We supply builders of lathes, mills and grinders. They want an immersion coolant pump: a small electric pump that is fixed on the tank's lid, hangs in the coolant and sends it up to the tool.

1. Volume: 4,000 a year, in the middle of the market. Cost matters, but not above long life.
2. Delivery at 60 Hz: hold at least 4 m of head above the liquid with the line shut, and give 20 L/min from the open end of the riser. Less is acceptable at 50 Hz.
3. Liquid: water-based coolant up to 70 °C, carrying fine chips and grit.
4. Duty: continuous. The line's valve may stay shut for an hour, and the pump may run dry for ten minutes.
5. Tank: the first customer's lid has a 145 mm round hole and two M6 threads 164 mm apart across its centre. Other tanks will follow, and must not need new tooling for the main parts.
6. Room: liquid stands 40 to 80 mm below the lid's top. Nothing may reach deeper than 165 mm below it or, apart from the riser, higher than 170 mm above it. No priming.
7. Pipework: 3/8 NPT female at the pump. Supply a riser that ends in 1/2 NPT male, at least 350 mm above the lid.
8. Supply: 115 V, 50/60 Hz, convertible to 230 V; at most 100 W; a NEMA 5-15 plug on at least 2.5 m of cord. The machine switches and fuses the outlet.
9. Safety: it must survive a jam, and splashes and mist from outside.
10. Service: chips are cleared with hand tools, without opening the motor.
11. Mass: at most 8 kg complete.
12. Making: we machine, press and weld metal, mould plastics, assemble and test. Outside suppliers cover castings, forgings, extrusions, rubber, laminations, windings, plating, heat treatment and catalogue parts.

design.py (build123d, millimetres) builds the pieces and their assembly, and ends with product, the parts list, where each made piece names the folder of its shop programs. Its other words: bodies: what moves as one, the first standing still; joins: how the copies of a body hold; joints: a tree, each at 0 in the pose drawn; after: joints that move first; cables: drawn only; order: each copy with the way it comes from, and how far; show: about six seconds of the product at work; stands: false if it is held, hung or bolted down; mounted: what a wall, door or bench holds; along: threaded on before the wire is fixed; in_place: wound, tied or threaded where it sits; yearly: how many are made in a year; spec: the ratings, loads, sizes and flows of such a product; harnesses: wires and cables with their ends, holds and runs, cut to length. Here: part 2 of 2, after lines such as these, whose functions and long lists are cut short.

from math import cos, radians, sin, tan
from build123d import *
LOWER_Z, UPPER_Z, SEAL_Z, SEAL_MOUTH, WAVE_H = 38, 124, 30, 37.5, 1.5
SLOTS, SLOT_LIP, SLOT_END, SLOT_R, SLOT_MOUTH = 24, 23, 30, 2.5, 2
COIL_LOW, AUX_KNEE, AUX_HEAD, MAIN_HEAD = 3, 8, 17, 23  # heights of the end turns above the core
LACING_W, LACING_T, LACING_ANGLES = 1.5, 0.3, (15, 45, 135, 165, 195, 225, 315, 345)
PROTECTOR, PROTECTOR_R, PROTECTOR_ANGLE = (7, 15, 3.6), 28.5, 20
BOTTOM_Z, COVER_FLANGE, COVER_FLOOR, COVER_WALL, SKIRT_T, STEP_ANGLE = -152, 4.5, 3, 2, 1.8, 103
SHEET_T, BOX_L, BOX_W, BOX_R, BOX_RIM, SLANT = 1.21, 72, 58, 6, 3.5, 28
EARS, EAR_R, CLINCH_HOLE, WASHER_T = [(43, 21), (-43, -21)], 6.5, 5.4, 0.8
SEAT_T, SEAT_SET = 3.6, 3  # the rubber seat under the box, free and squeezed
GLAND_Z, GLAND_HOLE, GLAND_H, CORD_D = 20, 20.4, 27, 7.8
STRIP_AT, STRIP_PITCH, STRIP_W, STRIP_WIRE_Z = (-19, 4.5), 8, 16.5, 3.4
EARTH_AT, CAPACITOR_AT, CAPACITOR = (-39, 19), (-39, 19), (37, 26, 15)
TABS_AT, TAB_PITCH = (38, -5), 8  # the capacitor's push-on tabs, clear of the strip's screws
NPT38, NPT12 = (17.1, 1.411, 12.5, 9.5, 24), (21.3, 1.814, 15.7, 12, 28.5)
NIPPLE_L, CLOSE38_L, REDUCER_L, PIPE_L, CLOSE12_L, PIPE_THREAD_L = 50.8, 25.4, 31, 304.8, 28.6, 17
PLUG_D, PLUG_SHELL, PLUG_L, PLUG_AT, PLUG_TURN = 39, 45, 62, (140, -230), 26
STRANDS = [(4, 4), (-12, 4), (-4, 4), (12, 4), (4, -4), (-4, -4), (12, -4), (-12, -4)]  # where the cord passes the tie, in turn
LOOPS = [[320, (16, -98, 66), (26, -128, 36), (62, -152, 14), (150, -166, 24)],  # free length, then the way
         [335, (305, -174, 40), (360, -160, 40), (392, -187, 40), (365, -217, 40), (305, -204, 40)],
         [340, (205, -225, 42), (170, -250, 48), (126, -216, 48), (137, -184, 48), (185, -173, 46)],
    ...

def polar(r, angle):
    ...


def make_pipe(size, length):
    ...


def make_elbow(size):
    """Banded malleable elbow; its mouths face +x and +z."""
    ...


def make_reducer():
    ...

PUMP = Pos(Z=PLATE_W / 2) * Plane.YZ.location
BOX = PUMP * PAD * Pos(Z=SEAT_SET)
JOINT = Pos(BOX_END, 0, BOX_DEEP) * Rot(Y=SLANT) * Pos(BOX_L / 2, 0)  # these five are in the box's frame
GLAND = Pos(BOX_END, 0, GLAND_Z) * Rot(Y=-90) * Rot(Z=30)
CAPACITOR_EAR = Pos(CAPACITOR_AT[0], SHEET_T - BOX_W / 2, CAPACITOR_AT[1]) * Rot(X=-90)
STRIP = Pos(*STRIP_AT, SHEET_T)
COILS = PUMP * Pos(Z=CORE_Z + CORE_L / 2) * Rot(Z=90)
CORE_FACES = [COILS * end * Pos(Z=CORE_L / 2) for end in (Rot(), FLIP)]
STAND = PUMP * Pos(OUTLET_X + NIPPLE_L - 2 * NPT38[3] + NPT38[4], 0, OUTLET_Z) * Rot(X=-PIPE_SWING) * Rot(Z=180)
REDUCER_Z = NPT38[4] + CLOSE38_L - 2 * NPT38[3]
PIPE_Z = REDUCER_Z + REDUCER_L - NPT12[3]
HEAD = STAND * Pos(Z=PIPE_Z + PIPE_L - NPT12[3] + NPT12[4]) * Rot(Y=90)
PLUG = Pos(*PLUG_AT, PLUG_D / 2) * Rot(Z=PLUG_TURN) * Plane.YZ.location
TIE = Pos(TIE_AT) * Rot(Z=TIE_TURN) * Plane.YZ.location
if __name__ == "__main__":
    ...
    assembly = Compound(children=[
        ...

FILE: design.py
        STAND * make_elbow(NPT38),  # Lower elbow-1
        STAND * Pos(Z=NPT38[4] - NPT38[3]) * make_pipe(NPT38, CLOSE38_L),  # Close nipple-1
        STAND * Pos(Z=REDUCER_Z) * make_reducer(),  # Reducer-1
        STAND * Pos(Z=PIPE_Z) * make_pipe(NPT12, PIPE_L),  # Stand pipe-1
        HEAD * make_elbow(NPT12),  # Upper elbow-1
        HEAD * Pos(Z=NPT12[4] - NPT12[3]) * make_pipe(NPT12, CLOSE12_L),  # End nipple-1
    ])


def at(frame, *point):
    return [round(v, 3) for v in (frame * Pos(*point)).position]


def way(frame, *direction):
    return [round(v, 5) for v in (frame * Pos(*direction)).position - frame.position]


def thread(size, male, start, end):
    return {"male": male, "d": size[0], "pitch": size[1], "from": start, "to": end}


def pipe_threads(size, length, run):
    return [thread(size, True, [0, 0, run], [0, 0, 0]), thread(size, True, [0, 0, length - run], [0, 0, length])]


def elbow_threads(size):
    arm, inner = size[4], size[4] - size[3]
    return [thread(size, False, [arm, 0, 0], [inner, 0, 0]), thread(size, False, [0, 0, arm], [0, 0, inner])]


def made(folder, material, finish, **more):
    return {"folder": folder, "material": material, "finish": finish, **more}


def bought(name, material, finish, grams, **more):
    return {"bought": name, "material": material, "finish": finish, "grams": grams, **more}


def copies(name, count):
    return [f"{name}-{k + 1}" for k in range(count)]


def put(names, side, travel):
    return {"put": [names] if isinstance(names, str) else names, "from": side, "travel": travel}


def poles(side, *numbers):
    """Wire ends on the strip: side 1 faces the motor's leads, -1 the cord."""
    pins = {str(n): at(BOX * STRIP, side * STRIP_W / 2, (n - 2.5) * STRIP_PITCH, STRIP_WIRE_Z) for n in numbers}
    middle = [sum(v) / len(pins) for v in zip(*pins.values())]
    return {"on": "Terminal strip contacts-1", "by": "ferrule", "at": middle, "out": way(BOX, side, 0, 0), "pins": pins}


def on_coils(r, angle, high):
    return at(CORE_FACES[0], *polar(r, angle), high)


def leads(copy, r, angle, high):
    """Two leads that rise from the end turns and head round to the lead hole."""
    out = way(COILS * Rot(Z=angle), 0, 0.8 if angle < 90 else -0.8, 0.6)
    return {"on": copy, "by": "lead", "at": on_coils(r, angle, high), "out": out, "row": way(COILS, *polar(1, angle), 0), "pitch": 2}


GREY, RUBBER, BLACK_IRON, GALVANISED = "#c3c4ac paint", "black rubber", "blackened steel", "zinc steel"
PLUG_NAME, STRIP_NAME = "rewirable mains plug NEMA 5-15P, 125 V, 15 A", "screw connector strip, 4 ways at 8 pitch, 300 V, 20 A"
ABOVE, BELOW, OUTWARD, LID_WAY = way(PUMP, 0, 0, 1), way(PUMP, 0, 0, -1), way(BOX, 0, 0, 1), way(BOX * JOINT, 0, 0, 1)
TOOTHED = bought("toothed lock washer DIN 6798 A, M4", "spring steel", GALVANISED, 0.2)
PIPEWORK = ["Column body-1", "Outlet nipple-1", "Lower elbow-1", "Close nipple-1", "Reducer-1", "Stand pipe-1", "Upper elbow-1", "End nipple-1"]
WINDINGS = ["Main winding-1", "Main winding-2", "Auxiliary winding-1"]
AUX_WEDGES = [f"Slot wedge-{first + k}" for first in (5, 17) for k in range(4)]
MAIN_WEDGES = [name for name in copies("Slot wedge", SLOTS) if name not in AUX_WEDGES]
PHASE_FILMS, LACING = copies("Phase strip", 4) + copies("Phase leaf", 4), copies("Lacing", 2 * len(LACING_ANGLES))
LEAD = "AWG22 PTFE 600 V "
IN_THE_BOX = {"after": "Strip screw-1", "fitted_in_place": True}  # these ends are crimped once the leads are threaded
SERVICE_LOOP = [(3, 2, 12), (7, 12, 19), (2, 23, 26), (-14, 24, 30), (-27, 20, 32), (-30, 9, 32)]

product = {
    "name": "Immersion coolant pump",
    "yearly": 4000,
    "pieces": {
        "Column body": made("column_body", "cast iron", GREY),
        "Volute cover": made("volute_cover", "PP-GF30", "#c5cab8 plastic"),
        "Cover gasket": made("cover_gasket", "rubber NBR", RUBBER),  # soft sheet, 40 Shore A
        "Impeller": made("impeller", "PP-GF30", "black plastic"),
        "Shaft": made("shaft", "steel C45", BLACK_IRON),
        "Slinger": made("slinger", "rubber NBR", RUBBER),
        "Shaft guard": made("shaft_guard", "steel DC01", GREY),
        "Guard washer": TOOTHED,
        "Guard screw": {"bought": "ISO7045 M4x8"},
        "Rotor core": made("rotor_core", "electrical steel M400-50A", "steel"),  # painted, and bare only where it is ground
        "Rotor cage": made("rotor_cage", "aluminium A380", "aluminium"),
        "Stator core": made("stator_core", "electrical steel M400-50A", "steel"),  # varnished, and bare only where it is machined
        "Slot liner": made("slot_liner", "polyester film", "white plastic"),
        "Slot wedge": made("slot_wedge", "pultruded GRP", "#c9b98a plastic"),
        "Phase strip": made("phase_strip", "polyester film", "white plastic"),
        "Phase leaf": made("phase_leaf", "polyester film", "white plastic"),
        "Main winding": made("main_winding", "copper winding", "copper"),
        "Auxiliary winding": made("auxiliary_winding", "copper winding", "copper"),
        "Motor housing": made("motor_housing", "aluminium A356", GREY),  # to be heat treated to T6 before it is bored
        "Box seat": made("box_seat", "rubber NBR", RUBBER),
        "Terminal box": made("terminal_box", "steel DC01", GREY),
        "Lid gasket": made("lid_gasket", "foam", RUBBER),  # closed-cell nitrile sponge
        "Box lid": made("box_lid", "steel DC01", GREY),
        "Adapter plate": made("adapter_plate", "mild steel S235", "#6d7177 paint"),
        "Lower bearing inner ring": {"bought": "BEARING 6201"},  # both bearings are sealed, greased for life, with C3 play
        "Lower bearing outer ring": {"bought": "BEARING 6201"},
        "Upper bearing inner ring": {"bought": "BEARING 6200"},
        "Upper bearing outer ring": {"bought": "BEARING 6200"},
        "Wave washer": bought("wave spring washer for bearing 6200, 29.6 x 24.7 x 0.4, 45 N", "spring steel", "bright steel", 0.66, flexible=True),
        "Splash seal": bought("rotary shaft seal 12 x 22 x 7, type A, fkm", "rubber FKM", RUBBER, 4.1),  # packed with grease behind its lip
        "Cover screw": {"bought": "ISO7045 M3x10", "material": "stainless steel 304", "finish": "stainless steel"},  # 0.25 N m: 14 MPa under the washer
        "Cover washer": {"bought": "ISO7089 M3", "material": "stainless steel 304", "finish": "stainless steel"},
        "Impeller screw": {"bought": "ISO7045 M4x10", "material": "stainless steel 304", "finish": "stainless steel"},  # 0.4 N m: 15 MPa on the hub
        "Impeller washer": bought("large washer ISO7093 M4, 12 x 1, stainless", "stainless steel 304", "stainless steel", 0.8),
        "Housing screw": {"bought": "ISO4017 M5x22"},  # 2 N m, evenly: the rims meet, the lugs stand apart
        "Housing washer": bought("split lock washer M5, 5.1 x 9.2 x 1.2", "spring steel", GALVANISED, 0.4),
        "Stator screw": {"bought": "ISO4026 M5x8"},
        "Thermal protector": bought("motor thermal cut-out, sleeved bimetal, opens at 130 C, 250 V 5 A, 15 x 7 x 3.6, leads", "pbt", "white plastic", 1.5),
        "Lacing": bought("braided polyester lacing cord, flat, 1.5 x 0.3, class F", "fabric", "white fabric", 0.03),
        "Box spacer": bought("steel spacer M4, 7 x 3", "steel", GALVANISED, 0.6),
        "Box washer": TOOTHED,  # bites through the paint and earths the motor
        "Box screw": {"bought": "ISO7045 M4x12"},
        "Foot screw": {"bought": "ISO7045 M4x10"},
        "Lid screw": {"bought": "ISO7045 M4x8"},
        "Lid washer": TOOTHED,  # bites through the paint and earths the lid
        "Clinch nut": {"bought": "CLINCH M4"},
        "Strip screw": {"bought": "TAPPING 2.2x9.5"},
        "Capacitor stud": {"bought": "STUD M4x12"},
        "Capacitor washer": {"bought": "ISO7089 M4"},  # keeps the case clear of the lid's wall
        "Capacitor nut": {"bought": "ISO10511 M4"},
        "Earth stud": {"bought": "STUD M4x10"},
        "Earth washer": TOOTHED,
        "Earth lock washer": bought("spring lock washer M4, DIN 127 B, 4.1 x 7.6 x 0.9", "spring steel", GALVANISED, 0.2),
        "Earth nut": {"bought": "ISO4032 M4"},
        "Flange bolt": {"bought": "ISO4017 M6x20"},
        "Flange washer": bought("split lock washer M6, 6.1 x 11.8 x 1.6", "spring steel", GALVANISED, 0.8),
        "Flange nut": {"bought": "ISO4032 M6"},
        "Terminal strip": bought(STRIP_NAME, "pa6", "white plastic", 3.5),
        "Terminal strip contacts": bought(STRIP_NAME, "brass", "brass", 5.3),
        "Run capacitor": bought("motor run capacitor 5 uF 250 V, 37 x 26 x 15, push-on tabs 4.8", "abs filled with film and resin", "black plastic", 21),
        "Cord gland": bought("cable gland M20 x 1.5, cable 6 to 12 mm, nylon, IP68", "pa6", "#45484c plastic", 13, threads=[thread((20, 1.5), True, [0, 0, 0], [0, 0, -8])]),
        "Gland locknut": bought("gland locknut M20 x 1.5, nylon", "pa6", "#45484c plastic", 2, threads=[thread((20, 1.5), False, [0, 0, 0], [0, 0, 6])]),
        "Plug shell": bought(PLUG_NAME, "pa6", "#38383a plastic", 14),
        "Plug insert": bought(PLUG_NAME, "pa6", "#dcdcc0 plastic", 40),
        "Plug screws": bought(PLUG_NAME, "steel", GALVANISED, 3),
        "Plug blades": bought(PLUG_NAME, "brass", "brass", 7),
        "Cable tie": bought("black nylon cable tie, 8 in, 50 lb", "pa66", "black plastic", 1.45),
        "Stand pipe": bought("pipe nipple 1/2 NPT x 12 in, schedule 40, black", "steel", BLACK_IRON, 380, threads=pipe_threads(NPT12, PIPE_L, PIPE_THREAD_L)),
        "Outlet nipple": bought("pipe nipple 3/8 NPT x 2 in", "steel", BLACK_IRON, 40, threads=pipe_threads(NPT38, NIPPLE_L, 15)),
        "Close nipple": bought("close pipe nipple 3/8 NPT", "steel", BLACK_IRON, 18, threads=pipe_threads(NPT38, CLOSE38_L, CLOSE38_L / 2)),
        "End nipple": bought("close pipe nipple 1/2 NPT", "steel", BLACK_IRON, 30, threads=[thread(NPT12, True, [0, 0, CLOSE12_L], [0, 0, 0])]),
        "Lower elbow": bought("pipe elbow 3/8 NPT, class 150, galvanised", "malleable iron", GALVANISED, 75, threads=elbow_threads(NPT38)),
        "Upper elbow": bought("pipe elbow 1/2 NPT, class 150, black", "malleable iron", BLACK_IRON, 110, threads=elbow_threads(NPT12)),
        "Reducer": bought("reducing pipe coupling 1/2 x 3/8 NPT, class 150, galvanised", "malleable iron", GALVANISED, 70,
                          threads=[thread(NPT38, False, [0, 0, 0], [0, 0, NPT38[3]]), thread(NPT12, False, [0, 0, REDUCER_L], [0, 0, REDUCER_L - NPT12[3]])]),
    },
    "bodies": {"frame": ["Column body-1"],
               "rotor": ["Shaft-1", "Rotor core-1", "Rotor cage-1", "Lower bearing inner ring-1", "Upper bearing inner ring-1", "Slinger-1", "Impeller-1", "Impeller washer-1", "Impeller screw-1"]},
    "joints": [{"name": "spin", "type": "hinge", "on": "frame", "moves": "rotor", "at": at(PUMP, 0, 0, LOWER_Z), "axis": BELOW}],
    "joins": [["Rotor cage-1", "Rotor core-1", "overmould"], ["Splash seal-1", "Column body-1", "press"],
              ["Stator core-1", "Motor housing-1", "press"],  # shrunk in, with the housing heated
              *[[name, "Shaft-1", "press"] for name in ("Rotor core-1", "Lower bearing inner ring-1", "Upper bearing inner ring-1", "Slinger-1")],
              *[[name, "Auxiliary winding-1", "tie"] for name in LACING],
              ["Lid gasket-1", "Box lid-1", "glue"],  # self-adhesive
              ["Thermal protector-1", "Main winding-1", "glue"], *[[name, "Auxiliary winding-1", "glue"] for name in PHASE_FILMS],
              *[[name, "Stator core-1", "glue"] for name in copies("Slot liner", SLOTS) + copies("Slot wedge", SLOTS)],
              *[[name, f"Slot liner-{k}", "glue"] for name, k in zip(WINDINGS, (1, 13, 5))],
              ["Impeller screw-1", "Shaft-1", "glue"], ["Stator screw-1", "Motor housing-1", "glue"], *[[name, "Column body-1", "glue"] for name in copies("Cover screw", 3)],
              *[[a, b, "glue"] for a, b in zip(PIPEWORK[1:], PIPEWORK)],
              *[[name, "Terminal box-1", "press"] for name in ("Earth stud-1", "Capacitor stud-1", *copies("Clinch nut", 2))]],  # clinched: the sheet flows into their grooves
    "order": [
        {"group": "stator", "steps": [{"put": ["Stator core-1"]}, put(copies("Slot liner", SLOTS), ABOVE, 50), {"put": ["Auxiliary winding-1"], "in_place": "wound"}, put(AUX_WEDGES, ABOVE, 70),
                                      *[put(PHASE_FILMS[k:k + 2], side, 25) for k, side in ((0, ABOVE), (2, BELOW), (4, ABOVE), (6, BELOW))],
                                      *[{"put": [name], "in_place": "wound"} for name in copies("Main winding", 2)],
                                      put(MAIN_WEDGES, ABOVE, 70), put("Thermal protector-1", ABOVE, 15), {"put": LACING, "in_place": "tied"}]},
        # The wave washer goes to the bottom of the bearing's seat, which centres it; grease keeps it there while the motor is shut.
        {"group": "motor", "steps": [{"put": ["Motor housing-1"]}, put("@stator", BELOW, 90), put("Stator screw-1", way(PUMP, -1, 0, 0), 12), put("Wave washer-1", BELOW, 95)]},
        {"group": "cage", "steps": [{"put": ["Rotor core-1"]}, put("Rotor cage-1", ABOVE, 60)]},  # the cage is cast in place
        {"group": "rotor", "steps": [{"put": ["Shaft-1"]}, put("@cage", ABOVE, 80),
                                     put(["Lower bearing inner ring-1", "Lower bearing outer ring-1"], BELOW, 200),
                                     put(["Upper bearing inner ring-1", "Upper bearing outer ring-1"], ABOVE, 20)]},
        {"group": "box", "steps": [{"put": ["Terminal box-1"]}, put(copies("Clinch nut", 2), way(BOX * JOINT, 0, 0, -1), 10), put("Earth stud-1", way(BOX, 0, 0, -1), 15),
                                   put("Capacitor stud-1", way(BOX, 0, -1, 0), 15)]},
        {"group": "lid", "steps": [{"put": ["Box lid-1"]}, put("Lid gasket-1", way(BOX * JOINT, 0, 0, -1), 10)]},
        {"put": ["Column body-1"]},
        put("Splash seal-1", ABOVE, 30),
        put("Slinger-1", way(PUMP, 0, 1, 0), 90),
        put("@rotor", ABOVE, 200),
        put("@motor", ABOVE, 100),
        put(copies("Housing washer", 2), BELOW, 8),
        put(copies("Housing screw", 2), BELOW, 22.5),
        put("Shaft guard-1", way(PUMP, -1, 0, 0), 70),
        put("Guard washer-1", way(PUMP, -1, 0, 0), 15),
        put("Guard screw-1", way(PUMP, -1, 0, 0), 15),
        put("Impeller-1", BELOW, 20),
        put("Impeller washer-1", BELOW, 20),
        put("Impeller screw-1", BELOW, 20),
        put("Cover gasket-1", BELOW, 25),
        put("Volute cover-1", BELOW, 25),
        put(copies("Cover washer", 3), BELOW, 20),
        put(copies("Cover screw", 3), BELOW, 30),
        put("Box seat-1", OUTWARD, 15),
        put(copies("Box spacer", 3), OUTWARD, 10),
        put("@box", OUTWARD, 20),
        put(copies("Box washer", 2), OUTWARD, 40),
        put([*copies("Box screw", 2), "Foot screw-1"], OUTWARD, 40),
        put("Capacitor washer-1", way(BOX, 0, 1, 0), 12),
        {"put": ["Run capacitor-1"], "path": [way(BOX, 0, 11, 0), way(BOX, 0, 0, 45)]},
        put("Capacitor nut-1", way(BOX, 0, 1, 0), 8),
        put(["Terminal strip-1", "Terminal strip contacts-1"], OUTWARD, 45),
        put(copies("Strip screw", 2), OUTWARD, 45),
        put("Cord gland-1", way(BOX, -1, 0, 0), 12),
        put("Gland locknut-1", way(BOX, 1, 0, 0), 8),
        put("Earth washer-1", OUTWARD, 45),
        put(["Plug shell-1", "Plug insert-1", "Plug screws-1", "Plug blades-1"], [0, 0, 1], 50),
        put("Earth lock washer-1", OUTWARD, 45),
        put("Earth nut-1", OUTWARD, 45),
        put("@lid", LID_WAY, 40),
        put(copies("Lid washer", 2), LID_WAY, 15),
        put(copies("Lid screw", 2), LID_WAY, 15),
        put("Adapter plate-1", BELOW, 160),
        put(copies("Flange bolt", 2), ABOVE, 25),
        put(copies("Flange washer", 2), BELOW, 20),
        put(copies("Flange nut", 2), BELOW, 20),
        put("Outlet nipple-1", way(PUMP, 1, 0, 0), 20),
        put("Lower elbow-1", way(PUMP, 1, 0, 0), 20),
        *[put(name, way(STAND, 0, 0, 1), 20) for name in PIPEWORK[3:-1]],
        put("End nipple-1", way(HEAD, 0, 0, 1), 20),
        {"put": ["Cable tie-1"], "in_place": "tied"},
    ],
    "harnesses": [
        # Linked for 115 V: behind the protector both main windings lie in parallel; the auxiliary winding and its capacitor lie across the second.
        # Blue with orange, and white with yellow, are each crimped in one twin ferrule, so that every clamp grips one end.
        # For 230 V white and orange are crimped together on pole 1, which puts the main windings in series, and the plug is changed.
        # The leads run 150 mm past the fork: they are threaded through the housing first, drawn out as the stator goes in, and looped under the lid.
        {"name": "Motor leads", "after": "Thermal protector-1",
         "ends": {"main1": leads("Main winding-1", 31, 55, MAIN_HEAD), "main2": leads("Main winding-2", 29, 187, MAIN_HEAD),
                  "aux": leads("Auxiliary winding-1", 35.8, 128, AUX_HEAD), "protector": leads("Thermal protector-1", 28, PROTECTOR_ANGLE + 11, MAIN_HEAD),
                  "cap": {"on": "Run capacitor-1", "by": "spade 4.8", "at": at(BOX * CAPACITOR_EAR, *TABS_AT, WASHER_T + CAPACITOR[2]),
                          "out": way(BOX, 0, 1, 0), "row": OUTWARD, "pitch": TAB_PITCH, **IN_THE_BOX},
                  "strip": poles(1, 2, 3, 4) | IN_THE_BOX},
         "holds": {"laced": {"by": "tape", "on": "Main winding-1", "at": on_coils(29, 140, MAIN_HEAD + 1.5), "along": way(COILS, *polar(1, 50), 0)},
                   "fork": {"at": on_coils(35.8, 90, MAIN_HEAD), "along": BELOW}, "grommet": {"by": "Box seat-1", "at": at(BOX, 0, 0, -SEAT_SET), "along": OUTWARD, "after": "Box seat-1"},
                   "branch": {"at": at(BOX, -18, 6, 29), "along": way(BOX, 1, 0, 0)}},
         "runs": [["main1", 23, "fork"], ["main2", 26, "laced", 30, "fork"], ["protector", 35, "fork"], ["aux", 25, "fork"],
                  ["fork", 17, "grommet", 110, *[at(BOX, *point) for point in SERVICE_LOOP], "branch", 37, at(BOX, -2, 9, 16), "strip"], ["cap", 25, "branch"]],
         "wires": [["L", "protector.1", "strip.3", LEAD + "black", 0.8], ["P", "protector.2", "main1.1", LEAD + "blue", 0.8],
                   ["P", "main1.1", "strip.4", LEAD + "blue", 0.55], ["N", "main1.2", "strip.2", LEAD + "white", 0.35],
                   ["P", "main2.1", "strip.4", LEAD + "orange", 0.55], ["N", "main2.2", "strip.2", LEAD + "yellow", 0.55],
                   ["P", "aux.1", "main2.1", LEAD + "brown", 0.38], ["Z", "aux.2", "cap.1", LEAD + "red", 0.38], ["N", "main2.2", "cap.2", LEAD + "grey", 0.38]]},
        # The machine's outlet switches and fuses the supply; the protector opens on a stall or overload.
        {"name": "Supply cord", "after": "Plug shell-1",
         "ends": {"plug": {"on": "Plug insert-1", "by": "mould", "at": at(PLUG, 0, 0, PLUG_L), "out": way(PLUG, 0, 0, 1)},  # screw terminals and a cord clamp
                  "jacket": {"by": "strip", "at": at(BOX * GLAND, 0, 0, -4), "along": way(BOX, 1, 0, 0)},
                  "strip": poles(-1, 2, 3),
                  "earth": {"on": "Earth stud-1", "by": "ring M4", "at": at(BOX, *EARTH_AT, SHEET_T + WASHER_T), "out": way(BOX, 1, 0.33, 0), "row": OUTWARD}},
         "holds": {"gland": {"by": "Cord gland-1", "at": at(BOX * GLAND, 0, 0, 20), "along": way(BOX, 1, 0, 0)},
                   **{f"tie{k}": {"by": "Cable tie-1", "at": at(TIE, *place, 0), "along": way(TIE, 0, 0, 1)} for k, place in enumerate(STRANDS)}},
         "runs": [["gland", *[step for k, loop in enumerate(LOOPS) for step in (*loop, f"tie{k}")], 57, "plug"],
                  ["gland", 24, "jacket"], ["jacket", 28, "strip"], ["jacket", 52, "earth"]],
         "cables": [{"kind": "3x0.82 SJTOW mains cord", "d": CORD_D, "from": "plug", "to": "jacket",
                     "cores": [["L", "1", "1", "black", 0.8], ["N", "2", "2", "white", 0.8], ["PE", "3", "3", "green"]]}],
         "wires": [["L", "jacket.1", "strip.3", "AWG18 black", 0.8], ["N", "jacket.2", "strip.2", "AWG18 white", 0.8], ["PE", "jacket.3", "earth.1", "AWG18 green"]]},
    ],
    "show": [{"move": {"spin": 2160}, "seconds": 6, "steady": True}],
    "stands": False,
    "mounted": ["Adapter plate-1"],
    "spec": {"volts": 115, "watts": 90, "grams": 7200,
             "mates": [["Column body-1", "3/8 NPT"], ["End nipple-1", "1/2 NPT"]],
             # The drive is tried at the motor's breakdown torque, as when the impeller jams; it runs at 0.08 to 0.16 N m.
             "loads": [{"joint": "spin", "newton_metres": 0.35}, {"in": "Volute cover-1", "bar": 0.5}, {"on": "Impeller-1", "newtons": 30, "way": BELOW}],
             "flows": [{"of": "water-based coolant", "bar": 0.4, "bore": 12, "in": at(PUMP, 0, 0, BOTTOM_Z + 1), "out": at(HEAD, 0, 0, NPT12[4] + 12)}]},
}
